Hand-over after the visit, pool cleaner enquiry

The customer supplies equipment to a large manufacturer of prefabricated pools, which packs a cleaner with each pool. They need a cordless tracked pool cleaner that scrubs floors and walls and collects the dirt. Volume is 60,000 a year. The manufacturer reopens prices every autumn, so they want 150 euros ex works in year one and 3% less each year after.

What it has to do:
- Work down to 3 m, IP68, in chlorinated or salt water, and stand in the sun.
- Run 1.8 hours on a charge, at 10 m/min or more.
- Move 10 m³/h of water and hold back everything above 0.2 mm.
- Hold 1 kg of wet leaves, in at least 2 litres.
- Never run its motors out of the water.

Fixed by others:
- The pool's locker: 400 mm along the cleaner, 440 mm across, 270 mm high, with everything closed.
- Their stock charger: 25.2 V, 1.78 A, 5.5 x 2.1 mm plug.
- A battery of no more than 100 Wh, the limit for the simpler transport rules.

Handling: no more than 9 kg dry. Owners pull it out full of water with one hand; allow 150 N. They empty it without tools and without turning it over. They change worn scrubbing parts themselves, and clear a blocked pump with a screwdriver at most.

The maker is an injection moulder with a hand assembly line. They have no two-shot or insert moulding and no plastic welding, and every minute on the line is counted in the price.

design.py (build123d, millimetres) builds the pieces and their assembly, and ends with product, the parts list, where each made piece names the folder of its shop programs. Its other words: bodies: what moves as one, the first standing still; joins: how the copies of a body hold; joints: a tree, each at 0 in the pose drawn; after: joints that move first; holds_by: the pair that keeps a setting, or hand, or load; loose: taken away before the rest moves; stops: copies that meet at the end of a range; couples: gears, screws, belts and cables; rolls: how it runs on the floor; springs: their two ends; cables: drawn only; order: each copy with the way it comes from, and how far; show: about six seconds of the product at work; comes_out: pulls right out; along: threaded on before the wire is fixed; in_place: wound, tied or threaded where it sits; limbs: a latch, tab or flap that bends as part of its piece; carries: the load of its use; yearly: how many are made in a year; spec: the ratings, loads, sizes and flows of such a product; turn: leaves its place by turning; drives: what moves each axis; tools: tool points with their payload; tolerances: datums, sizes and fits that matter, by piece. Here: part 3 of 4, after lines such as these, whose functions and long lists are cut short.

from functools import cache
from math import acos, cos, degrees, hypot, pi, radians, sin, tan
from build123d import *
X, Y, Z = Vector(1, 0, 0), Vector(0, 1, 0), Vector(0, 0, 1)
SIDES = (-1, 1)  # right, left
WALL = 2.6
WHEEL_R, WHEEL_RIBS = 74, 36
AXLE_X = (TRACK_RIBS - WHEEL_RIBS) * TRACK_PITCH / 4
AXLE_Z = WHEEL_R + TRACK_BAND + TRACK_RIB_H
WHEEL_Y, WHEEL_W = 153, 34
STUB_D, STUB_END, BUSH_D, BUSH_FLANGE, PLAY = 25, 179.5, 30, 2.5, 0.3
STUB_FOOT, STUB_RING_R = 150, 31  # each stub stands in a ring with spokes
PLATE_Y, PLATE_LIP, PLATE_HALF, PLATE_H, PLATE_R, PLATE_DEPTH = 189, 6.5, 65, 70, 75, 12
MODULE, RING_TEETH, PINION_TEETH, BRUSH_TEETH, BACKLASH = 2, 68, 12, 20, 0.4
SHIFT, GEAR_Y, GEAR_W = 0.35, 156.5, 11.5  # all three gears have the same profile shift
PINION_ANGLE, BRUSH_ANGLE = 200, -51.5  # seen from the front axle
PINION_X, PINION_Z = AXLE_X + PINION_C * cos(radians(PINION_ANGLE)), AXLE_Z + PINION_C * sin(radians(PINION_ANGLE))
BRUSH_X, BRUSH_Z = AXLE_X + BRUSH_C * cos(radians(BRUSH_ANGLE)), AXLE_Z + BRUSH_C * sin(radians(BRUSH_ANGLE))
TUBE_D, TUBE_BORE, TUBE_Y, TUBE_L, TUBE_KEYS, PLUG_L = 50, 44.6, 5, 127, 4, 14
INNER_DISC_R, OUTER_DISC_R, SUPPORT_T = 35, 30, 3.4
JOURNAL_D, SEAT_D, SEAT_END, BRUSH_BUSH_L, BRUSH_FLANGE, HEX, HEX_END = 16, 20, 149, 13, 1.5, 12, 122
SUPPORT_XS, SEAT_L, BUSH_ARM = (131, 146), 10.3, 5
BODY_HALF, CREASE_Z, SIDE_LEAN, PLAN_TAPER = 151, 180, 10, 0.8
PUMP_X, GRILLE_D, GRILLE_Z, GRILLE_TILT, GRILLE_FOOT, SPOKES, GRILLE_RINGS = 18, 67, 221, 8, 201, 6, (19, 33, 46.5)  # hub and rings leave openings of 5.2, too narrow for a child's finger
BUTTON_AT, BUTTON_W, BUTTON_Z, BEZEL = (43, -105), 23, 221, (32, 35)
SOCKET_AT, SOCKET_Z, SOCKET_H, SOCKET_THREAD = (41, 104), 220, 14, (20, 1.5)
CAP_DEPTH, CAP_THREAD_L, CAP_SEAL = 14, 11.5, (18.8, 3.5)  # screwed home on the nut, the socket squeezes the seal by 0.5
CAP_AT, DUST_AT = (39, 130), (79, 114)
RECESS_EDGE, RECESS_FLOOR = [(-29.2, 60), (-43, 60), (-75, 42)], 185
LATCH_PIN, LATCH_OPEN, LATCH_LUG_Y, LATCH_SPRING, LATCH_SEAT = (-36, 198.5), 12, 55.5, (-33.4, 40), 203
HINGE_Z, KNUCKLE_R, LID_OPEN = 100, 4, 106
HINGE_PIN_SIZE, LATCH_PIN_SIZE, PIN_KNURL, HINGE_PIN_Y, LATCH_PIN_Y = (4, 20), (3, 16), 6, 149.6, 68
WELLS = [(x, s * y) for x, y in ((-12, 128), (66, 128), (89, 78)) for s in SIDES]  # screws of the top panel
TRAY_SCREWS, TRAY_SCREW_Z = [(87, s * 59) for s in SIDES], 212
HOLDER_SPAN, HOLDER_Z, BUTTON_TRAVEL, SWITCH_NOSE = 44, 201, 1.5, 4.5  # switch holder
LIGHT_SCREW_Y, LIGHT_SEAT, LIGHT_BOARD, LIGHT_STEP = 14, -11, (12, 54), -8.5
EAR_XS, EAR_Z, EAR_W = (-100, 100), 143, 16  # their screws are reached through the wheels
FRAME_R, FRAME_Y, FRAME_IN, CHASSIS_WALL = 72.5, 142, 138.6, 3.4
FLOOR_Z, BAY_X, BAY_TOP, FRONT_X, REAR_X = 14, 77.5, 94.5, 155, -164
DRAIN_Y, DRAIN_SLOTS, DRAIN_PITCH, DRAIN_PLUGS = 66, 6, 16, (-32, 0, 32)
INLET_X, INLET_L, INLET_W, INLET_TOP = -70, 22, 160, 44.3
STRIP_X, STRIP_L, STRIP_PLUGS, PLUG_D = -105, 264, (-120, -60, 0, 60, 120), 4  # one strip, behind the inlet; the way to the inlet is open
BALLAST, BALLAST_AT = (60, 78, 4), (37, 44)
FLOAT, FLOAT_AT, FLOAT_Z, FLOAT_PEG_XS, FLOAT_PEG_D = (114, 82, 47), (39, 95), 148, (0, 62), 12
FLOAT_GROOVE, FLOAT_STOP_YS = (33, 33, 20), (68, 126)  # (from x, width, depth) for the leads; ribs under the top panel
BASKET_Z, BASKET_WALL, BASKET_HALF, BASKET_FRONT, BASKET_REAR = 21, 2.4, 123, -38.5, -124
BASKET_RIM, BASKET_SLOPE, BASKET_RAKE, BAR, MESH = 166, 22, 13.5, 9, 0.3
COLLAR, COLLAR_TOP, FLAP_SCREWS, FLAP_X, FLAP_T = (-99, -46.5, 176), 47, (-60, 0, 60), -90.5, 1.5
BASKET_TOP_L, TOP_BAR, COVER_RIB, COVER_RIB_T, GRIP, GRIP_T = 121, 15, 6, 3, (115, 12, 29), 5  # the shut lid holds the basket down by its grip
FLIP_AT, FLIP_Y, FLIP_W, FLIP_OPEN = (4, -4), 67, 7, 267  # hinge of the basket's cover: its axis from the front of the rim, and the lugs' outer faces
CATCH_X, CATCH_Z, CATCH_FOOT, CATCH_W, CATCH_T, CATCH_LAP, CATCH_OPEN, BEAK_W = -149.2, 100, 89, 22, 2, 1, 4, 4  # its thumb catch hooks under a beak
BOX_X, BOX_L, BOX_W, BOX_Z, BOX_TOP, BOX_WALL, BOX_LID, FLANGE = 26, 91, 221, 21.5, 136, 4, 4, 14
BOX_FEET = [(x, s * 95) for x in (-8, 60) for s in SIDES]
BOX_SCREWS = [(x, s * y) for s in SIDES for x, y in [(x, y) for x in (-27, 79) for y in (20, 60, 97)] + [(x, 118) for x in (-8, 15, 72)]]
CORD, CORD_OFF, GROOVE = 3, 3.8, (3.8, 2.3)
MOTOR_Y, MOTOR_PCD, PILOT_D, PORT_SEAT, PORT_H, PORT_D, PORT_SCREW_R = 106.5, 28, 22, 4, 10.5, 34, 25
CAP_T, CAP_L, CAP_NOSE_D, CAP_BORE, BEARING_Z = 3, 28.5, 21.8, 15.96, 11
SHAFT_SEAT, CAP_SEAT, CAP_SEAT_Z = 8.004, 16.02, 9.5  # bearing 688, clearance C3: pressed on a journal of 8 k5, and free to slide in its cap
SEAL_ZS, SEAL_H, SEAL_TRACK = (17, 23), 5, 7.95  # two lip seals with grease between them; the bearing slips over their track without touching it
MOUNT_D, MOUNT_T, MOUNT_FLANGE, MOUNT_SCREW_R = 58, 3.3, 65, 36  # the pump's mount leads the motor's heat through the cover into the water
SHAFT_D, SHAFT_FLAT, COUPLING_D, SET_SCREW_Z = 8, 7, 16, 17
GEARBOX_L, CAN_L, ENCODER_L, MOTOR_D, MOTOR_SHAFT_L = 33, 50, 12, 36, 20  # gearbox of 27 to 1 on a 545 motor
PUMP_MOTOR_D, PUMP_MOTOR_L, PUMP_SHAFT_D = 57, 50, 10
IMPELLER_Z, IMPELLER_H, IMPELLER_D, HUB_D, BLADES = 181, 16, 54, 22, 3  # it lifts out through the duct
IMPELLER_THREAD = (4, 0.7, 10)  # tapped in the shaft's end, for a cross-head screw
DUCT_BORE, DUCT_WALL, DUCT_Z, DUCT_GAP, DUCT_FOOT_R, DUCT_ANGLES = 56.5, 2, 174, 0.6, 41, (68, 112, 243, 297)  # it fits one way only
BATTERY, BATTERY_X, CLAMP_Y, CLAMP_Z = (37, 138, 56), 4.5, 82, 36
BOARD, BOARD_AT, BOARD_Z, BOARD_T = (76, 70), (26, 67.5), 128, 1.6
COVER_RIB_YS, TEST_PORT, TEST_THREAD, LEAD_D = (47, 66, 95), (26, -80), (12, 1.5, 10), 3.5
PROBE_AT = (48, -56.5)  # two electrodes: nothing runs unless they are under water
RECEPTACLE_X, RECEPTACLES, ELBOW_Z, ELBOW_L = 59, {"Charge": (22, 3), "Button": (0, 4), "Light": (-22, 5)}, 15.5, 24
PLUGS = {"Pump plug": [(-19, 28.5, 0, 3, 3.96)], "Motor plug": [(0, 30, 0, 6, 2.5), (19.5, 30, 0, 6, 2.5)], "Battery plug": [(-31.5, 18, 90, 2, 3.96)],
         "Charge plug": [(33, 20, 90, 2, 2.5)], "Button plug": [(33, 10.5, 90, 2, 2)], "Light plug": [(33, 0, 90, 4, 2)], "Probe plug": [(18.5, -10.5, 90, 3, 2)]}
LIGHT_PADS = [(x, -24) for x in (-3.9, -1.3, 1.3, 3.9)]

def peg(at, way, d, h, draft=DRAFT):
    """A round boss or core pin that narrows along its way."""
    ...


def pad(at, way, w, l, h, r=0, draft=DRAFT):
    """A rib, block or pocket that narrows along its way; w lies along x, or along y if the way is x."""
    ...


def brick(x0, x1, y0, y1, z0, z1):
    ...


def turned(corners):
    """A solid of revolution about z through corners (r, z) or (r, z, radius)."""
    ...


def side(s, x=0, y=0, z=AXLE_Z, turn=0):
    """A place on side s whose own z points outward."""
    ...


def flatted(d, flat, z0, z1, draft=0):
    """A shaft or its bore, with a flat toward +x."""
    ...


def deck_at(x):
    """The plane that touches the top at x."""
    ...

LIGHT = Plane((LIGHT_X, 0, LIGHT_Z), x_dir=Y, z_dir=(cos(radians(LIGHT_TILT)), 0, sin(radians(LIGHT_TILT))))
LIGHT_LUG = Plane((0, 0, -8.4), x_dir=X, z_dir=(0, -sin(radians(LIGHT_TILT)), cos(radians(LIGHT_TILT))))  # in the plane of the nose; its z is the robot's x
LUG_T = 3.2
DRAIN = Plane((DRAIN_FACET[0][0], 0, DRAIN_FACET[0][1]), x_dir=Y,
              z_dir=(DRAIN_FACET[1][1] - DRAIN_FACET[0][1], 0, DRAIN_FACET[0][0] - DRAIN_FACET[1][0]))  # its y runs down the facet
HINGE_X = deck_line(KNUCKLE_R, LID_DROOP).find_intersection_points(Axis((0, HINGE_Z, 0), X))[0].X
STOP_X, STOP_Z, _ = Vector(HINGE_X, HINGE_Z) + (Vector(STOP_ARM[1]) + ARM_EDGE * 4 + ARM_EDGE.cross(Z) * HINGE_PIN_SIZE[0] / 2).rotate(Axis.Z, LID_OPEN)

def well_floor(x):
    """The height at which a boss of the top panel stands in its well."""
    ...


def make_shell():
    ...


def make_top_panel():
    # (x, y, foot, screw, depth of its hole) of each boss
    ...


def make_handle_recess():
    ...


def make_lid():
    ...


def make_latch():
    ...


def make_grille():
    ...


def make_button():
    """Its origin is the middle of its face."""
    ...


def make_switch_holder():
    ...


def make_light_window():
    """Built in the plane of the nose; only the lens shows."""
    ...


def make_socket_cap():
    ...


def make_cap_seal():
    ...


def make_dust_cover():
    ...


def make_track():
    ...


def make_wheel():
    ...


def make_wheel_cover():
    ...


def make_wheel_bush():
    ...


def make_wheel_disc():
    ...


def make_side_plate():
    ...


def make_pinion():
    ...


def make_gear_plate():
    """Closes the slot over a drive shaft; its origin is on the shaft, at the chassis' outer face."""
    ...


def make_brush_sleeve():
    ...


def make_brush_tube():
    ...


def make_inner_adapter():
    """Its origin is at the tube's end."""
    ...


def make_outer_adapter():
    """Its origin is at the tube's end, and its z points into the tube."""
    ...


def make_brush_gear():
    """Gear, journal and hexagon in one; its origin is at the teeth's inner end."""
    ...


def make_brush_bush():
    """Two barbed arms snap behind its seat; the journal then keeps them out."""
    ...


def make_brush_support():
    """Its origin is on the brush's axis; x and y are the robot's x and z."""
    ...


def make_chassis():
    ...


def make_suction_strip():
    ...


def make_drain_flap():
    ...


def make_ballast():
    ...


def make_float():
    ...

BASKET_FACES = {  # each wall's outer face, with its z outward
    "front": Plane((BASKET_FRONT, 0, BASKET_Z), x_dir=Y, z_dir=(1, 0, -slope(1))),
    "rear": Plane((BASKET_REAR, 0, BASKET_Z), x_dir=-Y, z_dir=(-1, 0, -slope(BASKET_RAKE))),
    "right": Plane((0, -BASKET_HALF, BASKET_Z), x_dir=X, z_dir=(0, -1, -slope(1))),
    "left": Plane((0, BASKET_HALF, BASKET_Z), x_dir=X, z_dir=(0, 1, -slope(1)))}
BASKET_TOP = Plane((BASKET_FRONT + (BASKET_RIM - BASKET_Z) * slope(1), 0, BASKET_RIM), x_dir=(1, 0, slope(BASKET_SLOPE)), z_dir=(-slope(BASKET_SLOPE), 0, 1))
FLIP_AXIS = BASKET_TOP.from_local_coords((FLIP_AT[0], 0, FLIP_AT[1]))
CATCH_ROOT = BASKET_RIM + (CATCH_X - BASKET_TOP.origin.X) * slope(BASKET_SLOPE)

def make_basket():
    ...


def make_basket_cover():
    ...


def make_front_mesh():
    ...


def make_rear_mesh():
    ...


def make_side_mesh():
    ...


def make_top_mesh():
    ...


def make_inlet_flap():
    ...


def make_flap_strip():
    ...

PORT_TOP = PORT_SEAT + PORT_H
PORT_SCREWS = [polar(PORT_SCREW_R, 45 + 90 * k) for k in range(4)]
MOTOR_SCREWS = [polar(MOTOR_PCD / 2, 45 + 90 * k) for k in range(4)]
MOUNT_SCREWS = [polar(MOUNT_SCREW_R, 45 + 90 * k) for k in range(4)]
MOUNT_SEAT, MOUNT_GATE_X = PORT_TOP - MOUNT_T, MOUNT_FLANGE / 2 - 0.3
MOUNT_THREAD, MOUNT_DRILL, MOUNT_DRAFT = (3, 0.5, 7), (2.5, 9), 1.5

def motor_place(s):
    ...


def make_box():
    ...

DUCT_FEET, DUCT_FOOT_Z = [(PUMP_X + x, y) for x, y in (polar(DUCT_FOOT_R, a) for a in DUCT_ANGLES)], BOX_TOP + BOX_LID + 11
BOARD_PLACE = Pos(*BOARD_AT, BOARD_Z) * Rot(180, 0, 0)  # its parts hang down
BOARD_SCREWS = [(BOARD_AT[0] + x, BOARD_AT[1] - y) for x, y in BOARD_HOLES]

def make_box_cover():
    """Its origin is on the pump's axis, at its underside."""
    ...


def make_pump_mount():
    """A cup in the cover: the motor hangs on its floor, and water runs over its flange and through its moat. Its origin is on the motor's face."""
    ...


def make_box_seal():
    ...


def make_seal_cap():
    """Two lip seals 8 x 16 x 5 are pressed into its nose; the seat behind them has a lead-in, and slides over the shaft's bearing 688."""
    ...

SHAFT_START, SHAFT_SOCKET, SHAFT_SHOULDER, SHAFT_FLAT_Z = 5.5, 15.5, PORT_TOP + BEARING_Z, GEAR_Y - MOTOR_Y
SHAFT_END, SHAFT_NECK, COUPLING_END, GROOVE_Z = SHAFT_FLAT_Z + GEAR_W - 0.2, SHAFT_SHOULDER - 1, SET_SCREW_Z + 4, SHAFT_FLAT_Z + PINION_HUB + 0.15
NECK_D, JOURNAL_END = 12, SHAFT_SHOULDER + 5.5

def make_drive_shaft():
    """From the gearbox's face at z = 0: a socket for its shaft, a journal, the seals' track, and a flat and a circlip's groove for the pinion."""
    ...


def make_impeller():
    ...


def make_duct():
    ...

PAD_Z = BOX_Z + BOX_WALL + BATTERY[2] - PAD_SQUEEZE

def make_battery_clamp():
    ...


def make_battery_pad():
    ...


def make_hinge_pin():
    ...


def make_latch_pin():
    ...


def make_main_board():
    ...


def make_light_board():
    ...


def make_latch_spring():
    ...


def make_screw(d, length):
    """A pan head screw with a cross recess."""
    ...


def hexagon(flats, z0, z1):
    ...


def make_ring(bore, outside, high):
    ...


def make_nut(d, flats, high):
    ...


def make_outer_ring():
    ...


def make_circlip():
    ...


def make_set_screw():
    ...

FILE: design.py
def make_lip_seal():
    """With a dust lip; the main lip faces the water."""
    r = SEAL_TRACK / 2 - 0.1
    return turned([(7.7, 0), (8, 0.6), (8, SEAL_H), (7, SEAL_H), (7, 1.5), (5.6, 1.5), (5.4, 2.2), (6, 3), (6, 4.6), (5.2, 4.6), (r, 3.6), (4.8, 1.4), (r + 0.1, 0.3), (r + 0.3, 0)])


def motor_face(d, length):
    """A round housing behind z = 0, with a pilot of 22 and four M3 on a circle of 28."""
    with BuildPart() as part:
        add(peg((0, 0, 0), -Z, d, length, 0))
        chamfer(part.edges().filter_by(GeomType.CIRCLE), 0.4)
        add(peg((0, 0, 0), Z, PILOT_D, 2.5, 0))
        add([peg((0, 0, 3), -Z, SHAFT_D + 0.2, 10, 0), *[peg((x, y, 0), -Z, 3, 7, 0) for x, y in MOTOR_SCREWS]], mode=Mode.SUBTRACT)
    return part.part


ENCODER_Z = -GEARBOX_L - CAN_L - ENCODER_L / 2


def make_gearmotor():
    with BuildPart() as part:
        add(motor_face(MOTOR_D, GEARBOX_L))
        add(turned([(0, -GEARBOX_L), (17.7, -GEARBOX_L), (17.7, -GEARBOX_L - CAN_L, 1), (16, -GEARBOX_L - CAN_L), (16, ENCODER_Z - ENCODER_L / 2, 1), (0, ENCODER_Z - ENCODER_L / 2)]))
        add(peg((0, 14, ENCODER_Z), Y, 6, 5, 0))  # grommet of its lead
    return part.part


def make_gearmotor_shaft():
    return peg((0, 0, -7), Z, SHAFT_D, 12, 0) + flatted(SHAFT_D, SHAFT_FLAT, 5, MOTOR_SHAFT_L)


def make_pump_motor():
    with BuildPart() as part:
        add(motor_face(PUMP_MOTOR_D, PUMP_MOTOR_L))
        add([make_ring(PUMP_MOTOR_D - 1, PUMP_MOTOR_D + 1, 0.6).moved(Pos(0, 0, z)) for z in (-9, 8 - PUMP_MOTOR_L)], mode=Mode.SUBTRACT)  # joints of its end shields
        add(peg((0, 0, 3), -Z, PUMP_SHAFT_D + 0.2, PUMP_MOTOR_L + 3, 0), mode=Mode.SUBTRACT)  # its shaft runs through both
    return part.part


def make_pump_shaft():
    """Its rear end lies open in the end shield, and stands on the anvil while the bearing is pressed down to its shoulder."""
    seat, end, track = IMPELLER_Z - BOX_TOP, IMPELLER_Z - BOX_TOP + IMPELLER_H - 3.3, SEAL_TRACK / 2
    shaft = turned([(0, 1 - PUMP_MOTOR_L), (PUMP_SHAFT_D / 2, 1 - PUMP_MOTOR_L), (PUMP_SHAFT_D / 2, SHAFT_SHOULDER), (SHAFT_SEAT / 2, SHAFT_SHOULDER), (SHAFT_SEAT / 2, JOURNAL_END),
                    (track, JOURNAL_END + 0.3), (track, end - 2), (track - 0.8, end), (0, end)])
    return shaft - brick(SHAFT_FLAT - SHAFT_D / 2, 9, -9, 9, seat, end + 1) - peg((0, 0, end), -Z, IMPELLER_THREAD[0], IMPELLER_THREAD[2], 0)


def make_battery():
    with BuildPart() as part:
        Box(*BATTERY, align=(Align.CENTER, Align.CENTER, Align.MIN))
        fillet(part.edges().filter_by(Axis.Y), 8)
    return part.part


def make_receptacle():
    """M10 x 0.75 in the cover, M8 x 1 for the plug; its sealing ring lies on z = 0."""
    return turned([(0, -15), (2.5, -15), (2.5, -12), (5, -12), (5, 0), (6.5, 0), (6.5, 3), (4, 3), (4, -4), (0, -4)])


def make_connector():
    """An angled plug, screwed home; its lead leaves along +x."""
    with BuildPart() as part:
        add(turned([(0, -3.5), (4, -3.5), (4, 3), (5, 3), (5, 7.5), (6.25, 7.5), (6.25, ELBOW_Z + 6.25, 4), (0, ELBOW_Z + 6.25)]))
        add([peg((0, 0, ELBOW_Z), X, 12, ELBOW_L - 10, 0), peg((0, 0, ELBOW_Z), X, 10.9, ELBOW_L, 0)])
    return part.part


def make_water_probe():
    """M10 x 0.75 in the cover, with two electrodes; its sealing ring lies on z = 0."""
    return turned([(0, -11), (5, -11), (5, 0), (6.5, 0), (6.5, 2.5), (0, 2.5)]).fuse(*[peg((s * 3.5, 0, 2.5), Z, 2, 3, 0) for s in SIDES])


def make_test_plug():
    d, _, length = TEST_THREAD
    return turned([(0, -length), (d / 2, -length), (d / 2, 0), (8, 0), (8, 1), (0, 1)]) + hexagon(15, 1, 5)


def make_switch():
    """It goes in from behind, so its lead and plug pass no hole."""
    return turned([(0, -16), (6, -16), (6, -WALL - 2), (7.5, -WALL - 2), (7.5, -WALL), (6, -WALL), (6, SWITCH_NOSE), (2.1, SWITCH_NOSE), (2.1, -3 - BUTTON_TRAVEL), (0, -3 - BUTTON_TRAVEL)])


def make_switch_stem():
    return peg((0, 0, -3), Z, 4, BUTTON_Z - 6 - HOLDER_Z - WALL + 3, 0)


def make_socket():
    """It goes in from behind; one thread takes its nut and its cap. The jack is 5.5 x 2.1."""
    r = SOCKET_THREAD[0] / 2
    return turned([(0, -18), (7, -18), (7, -WALL - 2.5), (13, -WALL - 2.5), (13, -WALL), (r, -WALL), (r, SOCKET_H, 0.8), (7, SOCKET_H), (7, 8), (2.8, 8), (2.8, -2), (0, -2)])


def make_charger_plug():
    return turned([(0, -1.5), (2.75, -1.5), (2.75, 8), (6, 8), (6, 22), (5.2, 34), (3.6, 35), (2.8, 46), (0, 46)])


def plug_size(poles, pitch):
    """Length, width and height of a header with its plug on: JST VH, XH or PH."""
    return {3.96: (poles * pitch, 8.5, 16.5), 2.5: (poles * pitch + 2.4, 5.8, 10), 2: (poles * pitch + 1.9, 4.5, 8)}[pitch]


def make_header(poles, pitch):
    l, w, h = plug_size(poles, pitch)
    return brick(-l / 2, l / 2, -w / 2, w / 2, 0, 0.7 * h) - make_plug(poles, pitch, 0.62)  # its walls grip the plug


def make_plug(poles, pitch, wall=0.6):
    l, w, h = plug_size(poles, pitch)
    return brick(wall - l / 2, l / 2 - wall, wall - w / 2, w / 2 - wall, 0.2 * h, h)


def make_potting():
    w, l = LIGHT_BOARD
    return pad((0, 0, LIGHT_SEAT - 2), Z, w + 0.8, l + 0.8, LIGHT_STEP - BOARD_T - LIGHT_SEAT + 2, 1) - peg((0, LIGHT_PADS[0][1], -20), Z, LEAD_D + 0.1, 20, 0)


def make_o_ring(bore):
    return Solid.make_torus(bore / 2 + 1, 1)


# ---- Places ----

DOWN = Rot(180, 0, 0)
AXLES = [(AXLE_X, 5 * 360 / WHEEL_RIBS), (-AXLE_X, 180 / WHEEL_RIBS)]  # (x, turn of its wheel)
WHEELS = [(s, x, turn) for s in SIDES for x, turn in AXLES]
PUMP = Pos(PUMP_X, 0, BOX_TOP)
PORTS = [*[motor_place(s) for s in SIDES], PUMP]
COVER_TOP, FLAP = BOX_TOP + BOX_LID, Pos(FLAP_X, 0, COLLAR_TOP)


def in_mesh(s, angle, teeth):
    """The turn at which a gear's teeth lie in those of the front wheel."""
    return -s * angle + (AXLES[0][1] + s * angle) * RING_TEETH / teeth


def shaft_place(s):
    return motor_place(s) * Rot(0, 0, in_mesh(s, PINION_ANGLE, PINION_TEETH))


def brush_place(s, y):
    """Each half stands with a fin on either side of its lowest point."""
    return side(s, BRUSH_X, y, BRUSH_Z, in_mesh(s, BRUSH_ANGLE, BRUSH_TEETH) + (7 - s) * 360 / BRUSH_TEETH)


def plug_places(name):
    return [BOARD_PLACE * Pos(x, y, BOARD_T) * Rot(0, 0, turn) for x, y, turn, _, _ in PLUGS[name]]


def receptacle_place(name):
    return Pos(RECEPTACLE_X, RECEPTACLES[name][0], COVER_TOP)


def on_deck(x, y):
    return deck_at(x).location * Pos(0, y)


if __name__ == "__main__":
    wheel, wheel_cover, wheel_bush, wheel_disc, track, side_plate = make_wheel(), make_wheel_cover(), make_wheel_bush(), make_wheel_disc(), make_track(), make_side_plate()
    pinion, gear_plate, drive_shaft, seal_cap = make_pinion(), make_gear_plate(), make_drive_shaft(), make_seal_cap()
    sleeve, tube, inner_adapter, outer_adapter = make_brush_sleeve(), make_brush_tube(), make_inner_adapter(), make_outer_adapter()
    brush_gear, brush_bush, side_mesh, latch_spring = make_brush_gear(), make_brush_bush(), make_side_mesh(), make_latch_spring()
    drain_flap, ballast, foam_float = make_drain_flap(), make_ballast(), make_float()
    gearmotor, gearmotor_shaft, lip_seal, o_ring = make_gearmotor(), make_gearmotor_shaft(), make_lip_seal(), make_o_ring(PORT_D)
    inner_ring, outer_ring, circlip, set_screw = make_ring(8, 10.6, 5), make_outer_ring(), make_circlip(), make_set_screw()
    hinge_pin, latch_pin, receptacle, connector, receptacle_nut = make_hinge_pin(), make_latch_pin(), make_receptacle(), make_connector(), make_nut(10, 12, 2.5)
    short, small, medium, large, m3 = make_screw(2.9, 9.5), make_screw(2.9, 13), make_screw(3.5, 13), make_screw(4.2, 16), make_screw(3, 10)
    short_m3 = make_screw(3, 8)
    plugs, headers = ({name: make(*places[0][3:]) for name, places in PLUGS.items()} for make in (make_plug, make_header))
    assembly = Compound(children=[
        Location() * make_chassis(),  # Chassis-1
        Pos(STRIP_X, 0, FLOOR_Z) * make_suction_strip(),  # Suction strip-1
        *[DRAIN.location * Pos(s * DRAIN_Y, 0) * drain_flap for s in SIDES],  # Drain flap
        *[Pos(BALLAST_AT[0], s * BALLAST_AT[1], FLOOR_Z + CHASSIS_WALL) * ballast for s in SIDES],  # Ballast
        *[Pos(FLOAT_AT[0], s * FLOAT_AT[1], FLOAT_Z) * foam_float for s in SIDES],  # Float
        *[side(s, PINION_X, FRAME_Y, PINION_Z, 90 + 90 * s) * gear_plate for s in SIDES],  # Gear plate

        *[side(s, x, STUB_FOOT) * wheel_bush for s, x, _ in WHEELS],  # Wheel bush
        *[side(s, x, WHEEL_Y, turn=turn) * wheel for s, x, turn in WHEELS],  # Wheel
        *[side(s, x, STUB_END) * wheel_disc for s, x, _ in WHEELS],  # Wheel disc
        *[side(s, x, STUB_END + 3) * large for s, x, _ in WHEELS],  # Wheel screw
        *[side(s, x, WHEEL_Y + WHEEL_W, turn=turn) * wheel_cover for s, x, turn in WHEELS],  # Wheel cover
        *[side(s, 0, WHEEL_Y) * track for s in SIDES],  # Track
        *[side(s, 0, PLATE_Y) * side_plate for s in SIDES],  # Side plate

        side(-1, BRUSH_X, 0, BRUSH_Z) * make_brush_support(),  # Brush support-1

        *[Pos(x, 0, BAY_TOP + CHASSIS_WALL) * medium for x in SUPPORT_XS],  # Support screw
        *[brush_place(s, SUPPORT_T / 2 + PLAY + BRUSH_FLANGE) * brush_bush for s in SIDES],  # Inner bush
        *[brush_place(s, TUBE_Y) * inner_adapter for s in SIDES],  # Inner adapter
        *[brush_place(s, TUBE_Y) * tube for s in SIDES],  # Brush tube
        *[brush_place(s, TUBE_Y + 1) * sleeve for s in SIDES],  # Brush sleeve
        *[brush_place(s, TUBE_Y + TUBE_L) * DOWN * outer_adapter for s in SIDES],  # Outer adapter
        *[side(s, BRUSH_X, SEAT_END, BRUSH_Z) * DOWN * brush_bush for s in SIDES],  # Outer bush
        *[brush_place(s, GEAR_Y) * brush_gear for s in SIDES],  # Brush gear
        *[brush_place(s, HEX_END + 2.5) * medium for s in SIDES],  # Brush screw

        Location() * make_box(),  # Box-1
        *[Pos(x, y, BOX_Z - 3) * DOWN * large for x, y in BOX_FEET],  # Foot screw
        *[motor_place(s) * Rot(0, 0, 90 + 90 * s) * gearmotor for s in SIDES],  # Gearmotor
        *[shaft_place(s) * gearmotor_shaft for s in SIDES],  # Gearmotor shaft
        *[shaft_place(s) * drive_shaft for s in SIDES],  # Drive shaft
        *[shaft_place(s) * Pos(COUPLING_D / 2, 0, SET_SCREW_Z) * Rot(0, 90, 0) * set_screw for s in SIDES],  # Set screw
        *[shaft_place(s) * Pos(0, 0, SHAFT_FLAT_Z) * pinion for s in SIDES],  # Pinion
        *[shaft_place(s) * Pos(0, 0, GROOVE_Z + 0.05) * Rot(0, 0, 90) * circlip for s in SIDES],  # Circlip
        *[at * Pos(x, y, PORT_SEAT) * m3 for at in PORTS for x, y in MOTOR_SCREWS],  # Motor screw
        *[at * Pos(0, 0, PORT_TOP) * seal_cap for at in PORTS],  # Seal cap
        *[at * Pos(0, 0, PORT_TOP - 1.45) * o_ring for at in PORTS],  # O-ring
        *[at * Pos(0, 0, PORT_TOP + BEARING_Z) * outer_ring for at in PORTS],  # Bearing outer ring
        *[at * Pos(0, 0, PORT_TOP + BEARING_Z) * inner_ring for at in PORTS],  # Bearing inner ring
        *[at * Pos(0, 0, PORT_TOP + z) * lip_seal for at in PORTS for z in SEAL_ZS],  # Lip seal
        *[at * Pos(x, y, PORT_TOP + CAP_T) * small for at in PORTS[:2] for x, y in PORT_SCREWS],  # Cap screw
        *[PUMP * Pos(x, y, PORT_TOP + CAP_T) * short_m3 for x, y in PORT_SCREWS],  # Pump cap screw
        PUMP * make_pump_mount(),  # Pump mount-1
        PUMP * Pos(0, 0, MOUNT_SEAT - 1.45) * make_o_ring(MOUNT_D),  # Mount O-ring-1
        *[PUMP * Pos(x, y, PORT_TOP) * short for x, y in MOUNT_SCREWS],  # Mount screw
        Pos(BATTERY_X, 0, BOX_Z + BOX_WALL) * make_battery(),  # Battery-1
        Pos(BATTERY_X, 0, PAD_Z) * make_battery_pad(),  # Battery pad-1
        Pos(BATTERY_X, 0, CLAMP_Z) * make_battery_clamp(),  # Battery clamp-1
        *[Pos(BATTERY_X, s * CLAMP_Y, CLAMP_Z + 2.4) * medium for s in SIDES],  # Clamp screw
        Pos(BOX_X, 0, BOX_TOP - GROOVE[1] / 2) * make_box_seal(),  # Box seal-1
        PUMP * make_box_cover(),  # Box cover-1
        *[Pos(x, y, COVER_TOP) * medium for x, y in BOX_SCREWS],  # Cover screw
        BOARD_PLACE * make_main_board(),  # Main board-1
        *[Pos(x, y, BOARD_Z - BOARD_T) * DOWN * short for x, y in BOARD_SCREWS],  # Board screw
        *[at * plugs["Pump plug"] for at in plug_places("Pump plug")],  # Pump plug
        *[at * plugs["Motor plug"] for at in plug_places("Motor plug")],  # Motor plug
        *[at * plugs["Battery plug"] for at in plug_places("Battery plug")],  # Battery plug
        *[at * plugs["Charge plug"] for at in plug_places("Charge plug")],  # Charge plug
        *[at * plugs["Button plug"] for at in plug_places("Button plug")],  # Button plug
        *[at * plugs["Light plug"] for at in plug_places("Light plug")],  # Light plug
        *[at * plugs["Probe plug"] for at in plug_places("Probe plug")],  # Probe plug
        *[at * headers["Pump plug"] for at in plug_places("Pump plug")],  # Pump header
        *[at * headers["Motor plug"] for at in plug_places("Motor plug")],  # Motor header
        *[at * headers["Battery plug"] for at in plug_places("Battery plug")],  # Battery header
        *[at * headers["Charge plug"] for at in plug_places("Charge plug")],  # Charge header
        *[at * headers["Button plug"] for at in plug_places("Button plug")],  # Button header
        *[at * headers["Light plug"] for at in plug_places("Light plug")],  # Light header
        *[at * headers["Probe plug"] for at in plug_places("Probe plug")],  # Probe header
        receptacle_place("Charge") * receptacle,  # Charge receptacle-1
        receptacle_place("Button") * receptacle,  # Button receptacle-1
        receptacle_place("Light") * receptacle,  # Light receptacle-1
        *[receptacle_place(name) * Pos(0, 0, -5.5) * receptacle_nut for name in RECEPTACLES],  # Receptacle nut
        receptacle_place("Charge") * connector,  # Charge connector-1
        receptacle_place("Button") * connector,  # Button connector-1
        receptacle_place("Light") * connector,  # Light connector-1
        Pos(*PROBE_AT, COVER_TOP) * make_water_probe(),  # Water probe-1
        Pos(*PROBE_AT, BOX_TOP - 2.5) * receptacle_nut,  # Probe nut-1
        Pos(*TEST_PORT, COVER_TOP) * make_test_plug(),  # Test plug-1
        PUMP * make_pump_motor(),  # Pump motor-1
        PUMP * make_pump_shaft(),  # Pump shaft-1
        Pos(PUMP_X, 0, IMPELLER_Z) * make_impeller(),  # Impeller-1
        Pos(PUMP_X, 0, IMPELLER_Z + IMPELLER_H) * make_ring(4.3, 9, 0.8),  # Impeller washer-1
        Pos(PUMP_X, 0, IMPELLER_Z + IMPELLER_H + 0.8) * make_screw(4, 12),  # Impeller screw-1
        Pos(PUMP_X, 0, DUCT_Z) * make_duct(),  # Duct-1
        *[Pos(x, y, DUCT_FOOT_Z + 2.4) * medium for x, y in DUCT_FEET],  # Duct screw

        Location() * make_shell(),  # Shell-1
        *[side(s, x, BODY_HALF, EAR_Z) * medium for s in SIDES for x in EAR_XS],  # Shell screw
        Location() * make_top_panel(),  # Top panel-1
        *[Pos(x, y, well_floor(x) - WALL) * DOWN * medium for x, y in WELLS],  # Panel screw
        Location() * make_handle_recess(),  # Handle recess-1
        *[Pos(x, y, TRAY_SCREW_Z - WALL) * DOWN * medium for x, y in TRAY_SCREWS],  # Recess screw
        Pos(PUMP_X, 0, GRILLE_FOOT) * make_grille(),  # Grille-1
        Pos(*BUTTON_AT, BUTTON_Z) * make_button(),  # Button-1
        Pos(*BUTTON_AT, HOLDER_Z) * make_switch_holder(),  # Switch holder-1
        *[Pos(BUTTON_AT[0] + s * HOLDER_SPAN / 2, BUTTON_AT[1], HOLDER_Z) * DOWN * small for s in SIDES],  # Holder screw
        Pos(*BUTTON_AT, HOLDER_Z + WALL) * make_switch(),  # Switch-1
        Pos(*BUTTON_AT, HOLDER_Z + WALL) * make_switch_stem(),  # Switch stem-1
        Pos(*BUTTON_AT, HOLDER_Z + WALL) * make_nut(12, 14, 3),  # Switch nut-1
        Pos(*SOCKET_AT, SOCKET_Z) * make_socket(),  # Socket-1
        Pos(*SOCKET_AT, SOCKET_Z) * make_nut(SOCKET_THREAD[0], 24, 3),  # Socket nut-1
        Pos(*SOCKET_AT, SOCKET_Z) * make_charger_plug(),  # Charger plug-1
        on_deck(*CAP_AT) * make_socket_cap(),  # Socket cap-1
        on_deck(*CAP_AT) * Pos(0, 0, CAP_DEPTH - CAP_SEAL[1]) * make_cap_seal(),  # Cap seal-1
        on_deck(*DUST_AT) * make_dust_cover(),  # Dust cover-1
        LIGHT.location * make_light_window(),  # Light window-1
        LIGHT.location * Pos(0, 0, LIGHT_STEP - BOARD_T) * make_light_board(),  # Light board-1
        LIGHT.location * make_potting(),  # Potting-1
        *[LIGHT.location * LIGHT_LUG.location * Pos(s * LIGHT_SCREW_Y, 0, -LUG_T) * DOWN * short for s in SIDES],  # Light screw

        Location() * make_lid(),  # Lid-1
        *[side(s, HINGE_X, HINGE_PIN_Y, HINGE_Z) * hinge_pin for s in SIDES],  # Hinge pin
        *[side(s, STOP_X, HINGE_PIN_Y, STOP_Z) * hinge_pin for s in SIDES],  # Stop pin
        Location() * make_latch(),  # Latch-1
        *[side(s, LATCH_PIN[0], LATCH_PIN_Y, LATCH_PIN[1]) * latch_pin for s in SIDES],  # Latch pin
        *[Pos(LATCH_SPRING[0], s * LATCH_SPRING[1], RECESS_FLOOR) * latch_spring for s in SIDES],  # Latch spring

        Location() * make_basket(),  # Basket-1
        BASKET_FACES["front"].location * Pos(0, 0, -BASKET_WALL) * make_front_mesh(),  # Front mesh-1
        BASKET_FACES["rear"].location * Pos(0, 0, -BASKET_WALL) * make_rear_mesh(),  # Rear mesh-1
        BASKET_FACES["right"].location * Pos(0, 0, -BASKET_WALL) * side_mesh,  # Side mesh-1
        BASKET_FACES["left"].location * Pos(0, 0, -BASKET_WALL - MESH) * DOWN * side_mesh,  # Side mesh-2
        FLAP * make_inlet_flap(),  # Inlet flap-1
        FLAP * Pos(0, 0, FLAP_T) * make_flap_strip(),  # Flap strip-1
        *[FLAP * Pos(0, y, FLAP_T + 1) * short for y in FLAP_SCREWS],  # Flap screw
        BASKET_TOP.location * make_basket_cover(),  # Basket cover-1
        BASKET_TOP.location * make_top_mesh(),  # Top mesh-1
        *[side(s, FLIP_AXIS.X, FLIP_Y, FLIP_AXIS.Z) * latch_pin for s in SIDES],  # Basket pin
    ])


# ---- The product ----

def made(folder, material, finish, **more):
    return {"folder": folder, "material": material, "finish": finish, **more}


def bought(name, grams, finish, **more):
    return {"bought": name, "grams": grams, "finish": finish, **more}


def steel(name):
    return {"bought": name, "material": "stainless steel 316", "finish": "stainless steel"}


def thread(male, d, pitch, z0, z1, at=(0, 0)):
    return {"male": male, "d": d, "pitch": pitch, "from": [*at, z0], "to": [*at, z1]}


def copies(name, last, first=1):
    return [f"{name}-{k}" for k in range(first, last + 1)]


def xyz(v):
    return [round(c, 3) for c in Vector(v)]


def put(names, way=None, travel=40):
    step = {"put": [names] if isinstance(names, str) else names}
    return {**step, "from": xyz(way), "travel": travel} if way is not None else step


def group(name, *steps):
    return {"group": name, "steps": list(steps)}


def hinge(name, at, axis=Y, on="frame", **more):
    return {"name": name, "type": "hinge", "on": on, "moves": name, "at": xyz(at), "axis": xyz(axis), **more}


def lead(*stations, d=LEAD_D, finish="black rubber"):
    """A cable through (point, direction) or (point, direction, body)."""
    return {"d": d, "finish": finish, "through": [[on[0] if on else "frame", xyz(p), xyz(Vector(way).normalized())] for p, way, *on in stations]}


def plug_top(name, k=0):
    return (plug_places(name)[k] * Pos(0, 0, plug_size(*PLUGS[name][k][3:])[2])).position


def shaft_steps(k, shaft, out):
    """The shaft's rear end stands on the anvil, and a tube presses the bearing down to the shoulder by its inner ring."""
    return group(f"shaft {k}", put(shaft), put([f"Bearing outer ring-{k}", f"Bearing inner ring-{k}"], out, 50))


def cap_steps(k, out):
    """A seal cap with its lip seals, pressed to depth by a stepped mandrel, and its O-ring."""
    return group(f"cap {k}", put(f"Seal cap-{k}"), *[put(seal, out) for seal in copies("Lip seal", 2 * k, 2 * k - 1)], put(f"O-ring-{k}", -out))


def port_steps(k, out, screws):
    """The cap slides onto the bearing, over a fitting sleeve which hides flat and groove from the lips."""
    return [put(f"@cap {k}", out, 75), put(screws, out)]


def drive_steps(k, s):
    """A gearmotor goes into the box, and gets its drive shaft with the bearing on it."""
    across_shaft = (shaft_place(s) * Pos(1, 0, 0)).position - shaft_place(s).position
    return [{"put": [f"Gearmotor-{k}", f"Gearmotor shaft-{k}"], "path": [[0, -s * (MOTOR_SHAFT_L + 1), 0], [0, 0, 120]]}, put(copies("Motor screw", 4 * k, 4 * k - 3), Y * s),
            put(f"@shaft {k}", Y * s), put(f"Set screw-{k}", across_shaft, 10), *port_steps(k, Y * s, copies("Cap screw", 4 * k, 4 * k - 3))]


def roller_steps(k, out):
    return group(f"roller {k}", put(f"Brush tube-{k}"), put(f"Inner adapter-{k}", -out), put(f"Inner bush-{k}", -out), put(f"Outer adapter-{k}", out))


def gear_steps(k, out):
    """All that goes on one side from outside."""
    pair = lambda name: copies(name, 2 * k, 2 * k - 1)
    return [put([f"Pinion-{k}", f"Outer bush-{k}", *pair("Wheel bush")], out), put(f"Circlip-{k}", out), put(f"Brush gear-{k}", out, 60), put(f"Brush screw-{k}", out, 60),
            put(pair("Wheel"), out, 50), put(pair("Wheel disc"), out), put(pair("Wheel screw"), out),
            {"put": [f"Track-{k}"], "in_place": "wound"},  # the endless loop is laid over one wheel and stretched over the other
            put(f"Side plate-{k}", out, 70), put(pair("Wheel cover"), out),
            {"put": [f"Brush sleeve-{k}"], "in_place": "wound"}]  # wrapped round its tube from below and buttoned, as its owner changes it


WHITE, BLACK, GREY, BLUE, SLATE = "#f1f1ee plastic", "#1c1e21 plastic", "#a2a3a7 plastic", "#09a5de plastic", "#333b43 plastic"
HANDS = [(1, -1, "right"), (2, 1, "left")]
GEARMOTOR = "planetary gear motor 36 mm with Hall encoder, 24 V 0.6 A, 200 rpm, 0.4 N m"
PUMP_MOTOR = "brushless motor 57 mm, 24 V 2 A, 2500 rpm, 0.15 N m"
SWITCH = "sealed push switch M12, rear mount, IP68, 24 V 0.1 A, with lead"
MOTOR_THREADS = [thread(False, 3, 0.5, 0, -7, at) for at in MOTOR_SCREWS]
SCREWS = {"TAPPING 2.9x9.5": ["Board", "Mount", "Light", "Flap"], "TAPPING 2.9x13": ["Cap", "Holder"], "TAPPING 4.2x16": ["Wheel", "Foot"], "ISO7045 M3x10 with locking patch": ["Motor"],
          "TAPPING 3.5x13": ["Support", "Brush", "Clamp", "Cover", "Duct", "Shell", "Panel", "Recess"], "ISO4026 M4x5 with locking patch": ["Set"], "ISO7045 M3x8 with locking patch": ["Pump cap"],
          "ISO7045 M4x12 with locking patch": ["Impeller"]}
BASKET_MESHES = ["Front mesh-1", "Rear mesh-1", "Side mesh-1", "Side mesh-2"]
PLUG_COPIES = [copy for name, places in PLUGS.items() for copy in copies(name, len(places))]
HEADER_COPIES = [copy.replace("plug", "header") for copy in PLUG_COPIES]
BOX_PLUGS = ["Battery plug-1", "Motor plug-1", "Motor plug-2"]  # on leads from the box
PLUG_END, GROOVE_END = Vector(*SOCKET_AT, SOCKET_Z + 46), FLOAT_AT[0] + FLOAT[0] / 2
LIGHT_LEAD = LIGHT.from_local_coords((0, LIGHT_PADS[0][1], LIGHT_STEP - BOARD_T))
GROMMETS = [(PINION_X, s * (MOTOR_Y + ENCODER_Z), PINION_Z + 19) for s in SIDES]


def inner_lead(name, z):
    """From a receptacle down to z, and up to its plug on the main board."""
    tail, top = (receptacle_place(name) * Pos(0, 0, -15)).position, plug_top(f"{name} plug")
    return lead((tail, -Z), ((RECEPTACLE_X + 1, (tail.Y + top.Y) / 2, z), Y), (top, Z), d=3)


def outer_lead(name, *stations):
    """From a connector through a loop in the nose, long enough to stand the top on end in front of the chassis."""
    return lead(((receptacle_place(name) * Pos(ELBOW_L, 0, ELBOW_Z)).position, X), *stations)


def over_float(s, end):
    """Stations along the side of the nose and a float's groove, and up to the lead's end."""
    z = FLOAT_Z + FLOAT[2] - FLOAT_GROOVE[2] + 2
    return [((124, s * 92, 142), (0, s * 0.7, 1)), ((GROOVE_END, end[1], z), -X), ((end[0] + 12, end[1], z), -X), (end, Z)]


product = {
    "name": "Cordless tracked pool cleaner",
    "yearly": 60000,
    "pieces": {
        "Chassis": made("chassis", "PC-ABS", BLACK),
        "Suction strip": made("suction_strip", "rubber EPDM", "black rubber"),
        "Drain flap": made("drain_flap", "rubber EPDM", "black rubber"),
        "Ballast": made("ballast", "stainless steel 316", "stainless steel"),
        "Float": made("float", "foam", WHITE),  # closed-cell EPP
        "Gear plate": made("gear_plate", "ABS", BLACK),
        "Wheel bush": made("wheel_bush", "HDPE", WHITE),
        "Wheel": made("wheel", "acetal (POM)", "#55585c plastic"),
        "Wheel disc": made("wheel_disc", "PBT-GF30", WHITE),
        "Wheel cover": made("wheel_cover", "ASA", GREY),
        "Track": made("track", "TPU", "#34393d plastic"),  # polyether grade, 85 Shore A
        "Side plate": made("side_plate", "ASA", GREY),
        "Brush support": made("brush_support", "PBT-GF30", "#d5d6d4 plastic"),
        "Inner bush": made("brush_bush", "acetal (POM)", WHITE),
        "Outer bush": made("brush_bush", "acetal (POM)", WHITE),
        "Inner adapter": made("inner_adapter", "acetal (POM)", WHITE),
        "Outer adapter": made("outer_adapter", "acetal (POM)", BLACK),
        "Brush tube": made("brush_tube", "ABS", BLACK),
        "Brush sleeve": made("brush_sleeve", "rubber EPDM", "black rubber"),
        "Brush gear": made("brush_gear", "PBT-GF30", WHITE),
        "Pinion": made("pinion", "PBT-GF30", WHITE),
        "Box": made("box", "PC-ABS V0", "#6d7278 plastic"),
        "Box cover": made("box_cover", "PC-ABS V0", "#6d7278 plastic",
                          threads=[thread(False, *TEST_THREAD[:2], BOX_LID, BOX_LID - TEST_THREAD[2], (TEST_PORT[0] - PUMP_X, TEST_PORT[1]))]),
        "Box seal": made("box_seal", "silicone", "#c8502d plastic"),
        "Seal cap": made("seal_cap", "PBT-GF30", BLACK),
        "Pump mount": made("pump_mount", "aluminium A380", "black paint", threads=[thread(False, *MOUNT_THREAD[:2], PORT_TOP, PORT_TOP - MOUNT_THREAD[2], at) for at in PORT_SCREWS]),
        "Drive shaft": made("drive_shaft", "stainless steel 316", "stainless steel"),
        "Battery clamp": made("battery_clamp", "PC-ABS V0", BLACK),
        "Battery pad": made("battery_pad", "foam", "black rubber"),
        "Main board": made("main_board", "FR4", "green"),
        "Impeller": made("impeller", "PP-GF30", BLUE),
        "Duct": made("duct", "ABS", BLUE),
        "Shell": made("shell", "ASA", WHITE),
        "Top panel": made("top_panel", "ASA", SLATE),
        "Handle recess": made("handle_recess", "ASA", BLACK),
        "Grille": made("grille", "ASA", SLATE),
        "Button": made("button", "ASA", BLUE),
        "Switch holder": made("switch_holder", "ABS", BLACK),
        "Socket cap": made("socket_cap", "PP", "#e4e4dc plastic", threads=[thread(False, *SOCKET_THREAD, 0, CAP_THREAD_L)]),
        "Cap seal": made("cap_seal", "silicone", WHITE),
        "Dust cover": made("dust_cover", "silicone", WHITE),
        "Light window": made("light_window", "PC", "clear"),
        "Light board": made("light_board", "FR4", "black"),
        "Lid": made("lid", "ASA", SLATE),
        "Latch": made("latch", "ASA", BLUE),
        "Latch spring": made("latch_spring", "stainless steel 304", "stainless steel"),
        "Latch pin": made("latch_pin", "stainless steel 316", "stainless steel"),
        "Basket pin": made("latch_pin", "stainless steel 316", "stainless steel"),
        "Hinge pin": made("hinge_pin", "stainless steel 316", "stainless steel"),
        "Stop pin": made("hinge_pin", "stainless steel 316", "stainless steel"),
        "Basket": made("basket", "ABS", WHITE),
        "Basket cover": made("basket_cover", "ABS", WHITE),
        **{f"{name} mesh": made(f"{name.lower()}_mesh", "fabric", "#dfe3e2 plastic") for name in ("Front", "Rear", "Side", "Top")},  # polyester mesh of 180 micron
        "Inlet flap": made("inlet_flap", "silicone", "#b9c4c9 plastic"),
        "Flap strip": made("flap_strip", "stainless steel 316", "stainless steel"),

        "Gearmotor": bought(GEARMOTOR, 350, "zinc steel", threads=MOTOR_THREADS),
        "Gearmotor shaft": bought(GEARMOTOR, 10, "steel"),
        "Pump motor": bought(PUMP_MOTOR, 520, "black paint", threads=MOTOR_THREADS),
        "Pump shaft": bought(PUMP_MOTOR, 30, "stainless steel", material="stainless steel 316",
                             threads=[thread(False, *IMPELLER_THREAD[:2], IMPELLER_Z - BOX_TOP + IMPELLER_H - 3.3, IMPELLER_Z - BOX_TOP + IMPELLER_H - 3.3 - IMPELLER_THREAD[2])]),
        "Battery": bought("lithium-ion battery pack 6S2P 21.6 V 4.6 Ah with protection board and thermistor", 650, "#2b62b5 plastic"),
        "Bearing outer ring": {"bought": "BEARING 688"},
        "Bearing inner ring": {"bought": "BEARING 688"},
        "Lip seal": bought("shaft seal 8 x 16 x 5 with dust lip, FKM, stainless spring, 0.5 bar", 1.5, "black rubber", material="rubber FKM"),
        "O-ring": {"bought": "ORING 34x2", "material": "rubber EPDM"},
        "Mount O-ring": {"bought": "ORING 58x2", "material": "rubber EPDM"},
        "Circlip": bought("shaft circlip DIN 471 8 x 0.8, groove 7.6 x 0.9, stainless", 0.24, "stainless steel", material="stainless spring steel 301", flexible=True),
        **{f"{name} receptacle": bought(f"circular connector M8, {poles} pins, panel, front mount, stainless, IP68, 30 V 3 A", 6, "stainless steel", material="stainless steel 316",
                                        threads=[thread(True, 10, 0.75, 0, -12), thread(False, 8, 1, 3, -4)]) for name, (_, poles) in RECEPTACLES.items()},
        **{f"{name} connector": bought(f"circular cable plug M8, {poles} pins, angled, IP68, 30 V 3 A", 6, BLACK, threads=[thread(True, 8, 1, 3, -3.5)]) for name, (_, poles) in RECEPTACLES.items()},
        **{f"{name} nut": bought("panel nut M10 x 0.75", 1, "nickel", threads=[thread(False, 10, 0.75, 0, 2.5)]) for name in ("Receptacle", "Probe")},
        "Water probe": bought("water contact sensor M10, two stainless electrodes, IP68, 3.3 V, with ring and lead", 3, BLACK, threads=[thread(True, 10, 0.75, 0, -11)]),
        "Test plug": bought("sealing plug M12 x 1.5 with ring, IP68", 3, BLACK, material="PA6", threads=[thread(True, *TEST_THREAD[:2], 0, -TEST_THREAD[2])]),
        "Switch": bought(SWITCH, 8, BLACK, threads=[thread(True, 12, 0.75, SWITCH_NOSE, -WALL)]),
        "Switch stem": bought(SWITCH, 1, BLACK),
        "Switch nut": bought("panel nut M12 x 0.75", 1, BLACK, material="PA6", threads=[thread(False, 12, 0.75, 0, 3)]),
        "Socket": bought("sealed charging socket 5.5 x 2.1, M20, rear mount, IP68, 30 V 3 A, with ring and lead", 12, WHITE, threads=[thread(True, *SOCKET_THREAD, SOCKET_H, -WALL)]),
        "Socket nut": bought("panel nut M20 x 1.5", 1, WHITE, material="PA6", threads=[thread(False, *SOCKET_THREAD, 0, 3)]),
        "Charger plug": bought("charger lead with plug 5.5 x 2.1, 25.2 V 1.78 A", 8, BLACK),
        "Potting": bought("potting resin", 3, BLACK, material="resin"),
        **{name.replace("plug", half): bought(f"JST {dict([(3.96, 'VH'), (2.5, 'XH'), (2, 'PH')])[places[0][4]]} {half}, {places[0][3]} poles", 0.5, WHITE)
           for name, places in PLUGS.items() for half in ("header", "plug")},
        **{f"{name} screw": steel(size) for size, names in SCREWS.items() for name in names},
        "Impeller washer": steel("ISO7089 M4"),
    },
    "bodies": {
        "frame": ["Chassis-1"],
        **{f"{hand} wheel": [f"Wheel-{2 * k - 1}", f"Wheel cover-{2 * k - 1}"] for k, _, hand in HANDS},
        **{f"{hand} idler": [f"Wheel-{2 * k}", f"Wheel cover-{2 * k}"] for k, _, hand in HANDS},
        **{f"{hand} pinion": [f"{name}-{k}" for name in ("Pinion", "Circlip", "Drive shaft", "Gearmotor shaft", "Set screw", "Bearing inner ring")] for k, _, hand in HANDS},
        **{f"{hand} brush": [f"{name}-{k}" for name in ("Brush tube", "Brush sleeve", "Inner adapter", "Inner bush", "Outer adapter", "Brush gear", "Brush screw")] for k, _, hand in HANDS},
        "impeller": ["Pump shaft-1", "Impeller-1", "Impeller washer-1", "Impeller screw-1", "Bearing inner ring-3"],
        "lid": ["Lid-1", *copies("Latch pin", 2), *copies("Latch spring", 2)],
        "latch": ["Latch-1"],
        "button": ["Button-1", "Switch stem-1"],
        "basket": ["Basket-1", *BASKET_MESHES, "Inlet flap-1", "Flap strip-1", *copies("Flap screw", 3), *copies("Basket pin", 2)],
        "basket cover": ["Basket cover-1", "Top mesh-1"],
        "plug": ["Charger plug-1", "Dust cover-1"],
    },
    "joins": [
        ["Suction strip-1", "Chassis-1", "snap"], *[[copy, "Chassis-1", "snap"] for name in ("Drain flap", "Side plate", "Outer bush") for copy in copies(name, 2)],
        *[[copy, "Chassis-1", "press"] for name in ("Hinge pin", "Stop pin") for copy in copies(name, 2)],
        *[[f"Wheel cover-{k}", f"Wheel-{k}", "snap"] for k in range(1, 5)],
        *[[f"{a}-{k}", f"{b}-{k}", how] for a, b, how in (("Inner bush", "Inner adapter", "snap"), ("Brush sleeve", "Brush tube", "snap")) for k in (1, 2)],
        *[[copy, f"Seal cap-{k}", "press"] for k in (1, 2, 3) for copy in copies("Lip seal", 2 * k, 2 * k - 1)],
        *[[f"Bearing inner ring-{k}", shaft, "press"] for k, shaft in enumerate(("Drive shaft-1", "Drive shaft-2", "Pump shaft-1"), 1)],
        *[[copy, "Main board-1", "solder"] for copy in HEADER_COPIES],
        *[[plug, header, "press"] for plug, header in zip(PLUG_COPIES, HEADER_COPIES)],
        *[[copy, into, "press"] for name, into in (("Latch pin", "Lid-1"), ("Basket pin", "Basket-1")) for copy in copies(name, 2)],
        *[[copy, "Basket-1", "glue"] for copy in BASKET_MESHES],
        ["Top mesh-1", "Basket cover-1", "glue"], ["Grille-1", "Top panel-1", "snap"], ["Button-1", "Switch stem-1", "press"],
        ["Potting-1", "Light window-1", "glue"], ["Battery pad-1", "Battery clamp-1", "glue"], ["Cap seal-1", "Socket cap-1", "press"],
        ["Socket cap-1", "Top panel-1", "rests"],
    ],
    "joints": [
        *[hinge(f"{hand} {name}", (x, s * y, z)) for _, s, hand in HANDS
          for name, x, y, z in (("wheel", AXLE_X, WHEEL_Y, AXLE_Z), ("idler", -AXLE_X, WHEEL_Y, AXLE_Z), ("pinion", PINION_X, GEAR_Y, PINION_Z), ("brush", BRUSH_X, SEAT_END, BRUSH_Z))],
        hinge("impeller", (PUMP_X, 0, IMPELLER_Z), Z),
        hinge("lid", (HINGE_X, 0, HINGE_Z), -Y, range=[0, LID_OPEN], after={"latch": LATCH_OPEN}, holds_by="hand"),
        hinge("latch", (LATCH_PIN[0], 0, LATCH_PIN[1]), on="lid", range=[0, LATCH_OPEN]),
        {"name": "button", "type": "slide", "on": "frame", "moves": "button", "at": [*BUTTON_AT, BUTTON_Z], "axis": [0, 0, -1], "range": [0, BUTTON_TRAVEL]},
        {"name": "basket", "type": "slide", "on": "frame", "moves": "basket", "at": [INLET_X, 0, BASKET_Z], "axis": [0, 0, 1], "range": [0, 210], "comes_out": True, "holds_by": "hand",
         "after": {"latch": LATCH_OPEN, "lid": LID_OPEN}},
        hinge("basket cover", FLIP_AXIS, on="basket", range=[0, FLIP_OPEN], after={"latch": LATCH_OPEN, "lid": LID_OPEN, "basket": 210, "catch": CATCH_OPEN}, holds_by="hand"),
        {"name": "plug", "type": "slide", "on": "frame", "moves": "plug", "at": [*SOCKET_AT, SOCKET_Z], "axis": [0, 0, 1], "range": [0, 30], "loose": True},
    ],
    "stops": [{"joint": "lid", "at": 0, "between": ["Lid-1", "Shell-1"]}, {"joint": "lid", "at": LID_OPEN, "between": ["Lid-1", "Stop pin-1"]},
              *[{"joint": "latch", "at": at, "between": ["Latch-1", "Lid-1"]} for at in (0, LATCH_OPEN)],
              {"joint": "button", "at": BUTTON_TRAVEL, "between": ["Switch stem-1", "Switch-1"]}, {"joint": "basket", "at": 0, "between": ["Basket-1", "Chassis-1"]},
              *[{"joint": "basket cover", "at": at, "between": ["Basket cover-1", "Basket-1"]} for at in (0, FLIP_OPEN)]],
    "couples": [couple for k, _, hand in HANDS for couple in (
        {"follows": f"{hand} pinion", "drive": f"{hand} wheel", "ratio": RING_TEETH / PINION_TEETH, "between": [f"Pinion-{k}", f"Wheel-{2 * k - 1}"]},
        {"follows": f"{hand} brush", "drive": f"{hand} wheel", "ratio": RING_TEETH / BRUSH_TEETH, "between": [f"Brush gear-{k}", f"Wheel-{2 * k - 1}"]},
        {"follows": f"{hand} idler", "drive": f"{hand} wheel", "between": [f"Wheel-{2 * k}", f"Wheel-{2 * k - 1}"], "belt": f"Track-{k}"})],
    # It stands and runs on its tracks, which the front wheels drive; the wheels don't touch the floor
    "rolls": {"along": [1, 0, 0], "wheels": [[f"{hand} wheel", f"Wheel-{2 * k - 1}"] for k, _, hand in HANDS]},
    "limbs": [{"name": "flap", "of": "Inlet flap-1", "box": [[7, -INLET_W, -1], [50, INLET_W, FLAP_T + 1]], "at": [FLAP_X + 7, 0, COLLAR_TOP + FLAP_T], "axis": [0, -1, 0], "range": [0, 60]},
              {"name": "catch", "of": "Basket cover-1", "box": [[-BASKET_TOP_L - 20, -CATCH_W, -40], [-BASKET_TOP_L + 1, CATCH_W, -0.5]],
               "at": [CATCH_X - CATCH_T / 2, 0, CATCH_ROOT], "axis": [0, 1, 0], "range": [0, CATCH_OPEN]}],
    "springs": [{"copy": f"Latch spring-{k}", "from": ["lid", [LATCH_SPRING[0], s * LATCH_SPRING[1], RECESS_FLOOR]], "to": ["latch", [LATCH_SPRING[0], s * LATCH_SPRING[1], LATCH_SEAT]]}
                for k, s, _ in HANDS],
    "drives": [*[{"joint": f"{hand} wheel", "by": [f"Gearmotor-{k}", f"Gearmotor shaft-{k}"], "rated": 2, "peak": 4, "speed": 186} for k, _, hand in HANDS],
               {"joint": "impeller", "by": ["Pump motor-1", "Pump shaft-1"], "rated": 0.15, "peak": 0.25, "speed": 15000}],
    "tools": [{"on": "Basket-1", "at": [INLET_X, 0, COLLAR_TOP], "payload_kg": 1}],
    "carries": [{"on": ["Basket-1"], "newtons": 10}],

    # Rails: the pack gives 21.6 V (25.2 V full), 2.55 A in use, through a 7 A fuse and the main switch, a MOSFET, to all three motor drivers.
    # A step-down converter gives 3.3 V, 0.5 A, to controller, inertial sensor, encoders and light; it runs only while the main switch is on or the charger is in.
    # A standby regulator gives 3.3 V to the button's latch alone: switched off, the board takes about 10 microamps.
    # Button: by the button lead it toggles that latch, and so cuts all drives without the controller. The controller can only switch off.
    # Charging: 25.2 V, 1.78 A from the socket through the charge lead and a diode, with a bleeder for its leakage, to the pack; the charger holds the latch off.
    # Pump motor: three-phase driver, held to 1.25 A by the controller and to 3 A in starting, by the pump lead. Gearmotors: an H-bridge each, limited to 1.5 A; each motor lead also carries its encoder.
    # All drivers' inputs are pulled low. Water probe: an input of the controller, by the probe lead; no motor runs in air. Light: three outputs, by the light lead. No brakes, no fan.
    # Charge, button and light leads leave the sealed unit by one connector each. Battery and motor leads have loops that reach the cover where it lies beside the box.
    "cables": [
        lead(((-10.5, BATTERY[1] / 2, 74), Y), ((-10.5, 90, 60), (0, 0.5, -1)), ((4, 100, 44), X), ((19, 100, 60), Z), ((19, 101, 86), Z), ((6, 102, 100), -X),
             ((-8, 86, 99), -Y), ((-5.5, 63, 97), -Y), (plug_top("Battery plug"), Z)),
        lead(((PUMP_X - 7.7, 27.4, 97.5), (-7.7, 27.4, 0)), (plug_top("Pump plug"), Z), d=3),
        lead((GROMMETS[0], Z), ((43, -32, 96), (-0.2, -1, 0)), ((30, -72, 96), -Y), ((46, -90, 92), X), ((63, -70, 87), Y), ((63, 0, 85), Y), ((52, 26, 96), (-0.6, 0.9, 1)),
             (plug_top("Motor plug", 1), Z), d=3),
        lead((GROMMETS[1], Z), ((45, 30, 95), (0.2, 1, 0)), ((60, 82, 91), Y), ((40, 102, 99), -X), ((18, 82, 103), -Y), ((25, 52, 103), (0.2, -1, 0)), (plug_top("Motor plug"), Z), d=3),
        lead(((*PROBE_AT, COVER_TOP - 11), -Z), ((51, -40, 113), Y), ((52, 0, 111), Y), ((52, 40, 108), Y), ((46, 67, 108), (-0.2, 1, 0)), (plug_top("Probe plug"), Z), d=2),
        inner_lead("Charge", 106), inner_lead("Button", 99), inner_lead("Light", 92),
        outer_lead("Charge", ((112, 52, 124), (0.3, 1, -0.5)), *over_float(1, (*SOCKET_AT, SOCKET_Z - 18))),
        outer_lead("Button", ((108, -10, 134), (0, -0.6, -1)), ((108, -56, 116), -Y), *over_float(-1, (*BUTTON_AT, HOLDER_Z + WALL - 16))),
        outer_lead("Light", ((108, -46, 161), (0.3, -0.3, 1)), ((114, -26, 178), Y), ((116, 30, 164), (0, 0.7, -1)), ((120, 18, 118), (0.5, -1, -0.2)),
                   (LIGHT_LEAD - LIGHT.z_dir * 5, LIGHT.z_dir), (LIGHT_LEAD, LIGHT.z_dir)),
        lead((PLUG_END, Z, "plug"), (PLUG_END + (30, 3, 40), (1, 0, 0.9), "plug"), (PLUG_END + (77, 7, 78), (1, 0.1, 1), "plug"), d=4),  # charger's lead
        lead((PLUG_END + (3, 0, -9), (1, 0.2, -0.8), "plug"), ((on_deck(*DUST_AT) * Pos(-7, 0, 6)).position, -Z, "plug"), d=1),  # string of the dust cover
        lead(((SOCKET_AT[0] - 13, SOCKET_AT[1], SOCKET_Z + 2.5), (-1, 0, 1)), ((SOCKET_AT[0] - 21, SOCKET_AT[1] + 13, SOCKET_Z + 14), (0, 1, 0.8)),
             ((on_deck(*CAP_AT) * Pos(-2, 0, 17.2)).position, X), d=1.6, finish=WHITE),  # tether of the cap
    ],
    "order": [
        put("Chassis-1"), put("Suction strip-1", -Z), put(copies("Drain flap", 2), DRAIN.z_dir), put(copies("Ballast", 2), Z, 160),
        *[roller_steps(k, Y * s) for k, s, _ in HANDS],
        group("brush", put("Brush support-1"), *[put(f"@roller {k}", Y * s) for k, s, _ in HANDS]), put("@brush", -Z, 100), put(copies("Support screw", 2), Z),
        *[shaft_steps(k, f"Drive shaft-{k}", Y * s) for k, s, _ in HANDS], shaft_steps(3, ["Pump motor-1", "Pump shaft-1"], Z),
        *[cap_steps(k, out) for k, out in enumerate((-Y, Y, Z), 1)],
        group("board", put("Main board-1"), put(HEADER_COPIES, -Z)),
        group("pump", put("Pump mount-1"), put("Mount O-ring-1", -Z), put("@shaft 3", -Z, 80), put(copies("Motor screw", 12, 9), Z),
              *port_steps(3, Z, copies("Pump cap screw", 4))),
        group("cover", put("Box cover-1"), put("@pump", Z, 80), put(copies("Mount screw", 4), Z), put([*[f"{name} receptacle-1" for name in RECEPTACLES], "Water probe-1"], Z),
              put([*copies("Receptacle nut", 3), "Probe nut-1"], -Z), put("@board", -Z, 60), put(copies("Board screw", 4), -Z),
              put([copy for copy in PLUG_COPIES if copy not in BOX_PLUGS], -Z), put(BOX_PLUGS, -Z)),  # with the cover lying on its back beside the finished box
        group("clamp", put("Battery clamp-1"), put("Battery pad-1", -Z, 60)),
        group("sealed unit", put("Box-1"), *[step for k, s, _ in HANDS for step in drive_steps(k, s)], put("Battery-1", Z, 120), put("@clamp", Z, 110),
              put(copies("Clamp screw", 2), Z, 120), put("Box seal-1", Z), put("@cover", Z, 60), put(copies("Cover screw", len(BOX_SCREWS)), Z), put("Test plug-1", Z),
              put("Duct-1", Z, 60), put(copies("Duct screw", 4), Z, 80)),
        put("@sealed unit", Z, 150), put(copies("Foot screw", 4), -Z), put(copies("Gear plate", 2), Z, 100), put(copies("Float", 2), Z, 70),
        group("light", put("Light window-1"), put("Light board-1", -LIGHT.z_dir), {"put": ["Potting-1"], "in_place": "poured"}),
        group("switch", put("Switch holder-1"), put(["Switch-1", "Switch stem-1"], -Z), put("Switch nut-1", Z), put("Button-1", Z)),
        group("panel", put("Top panel-1"), put("Handle recess-1", -Z), put(copies("Recess screw", 2), -Z),
              put("@switch", -Z), put(copies("Holder screw", 2), -Z), put("Socket-1", -Z), put("Socket nut-1", Z)),
        group("top", put("Shell-1"), put("@light", -LIGHT.z_dir), put(copies("Light screw", 2), -X), put("@panel", Z, 60), put(copies("Panel screw", 6), -Z)),
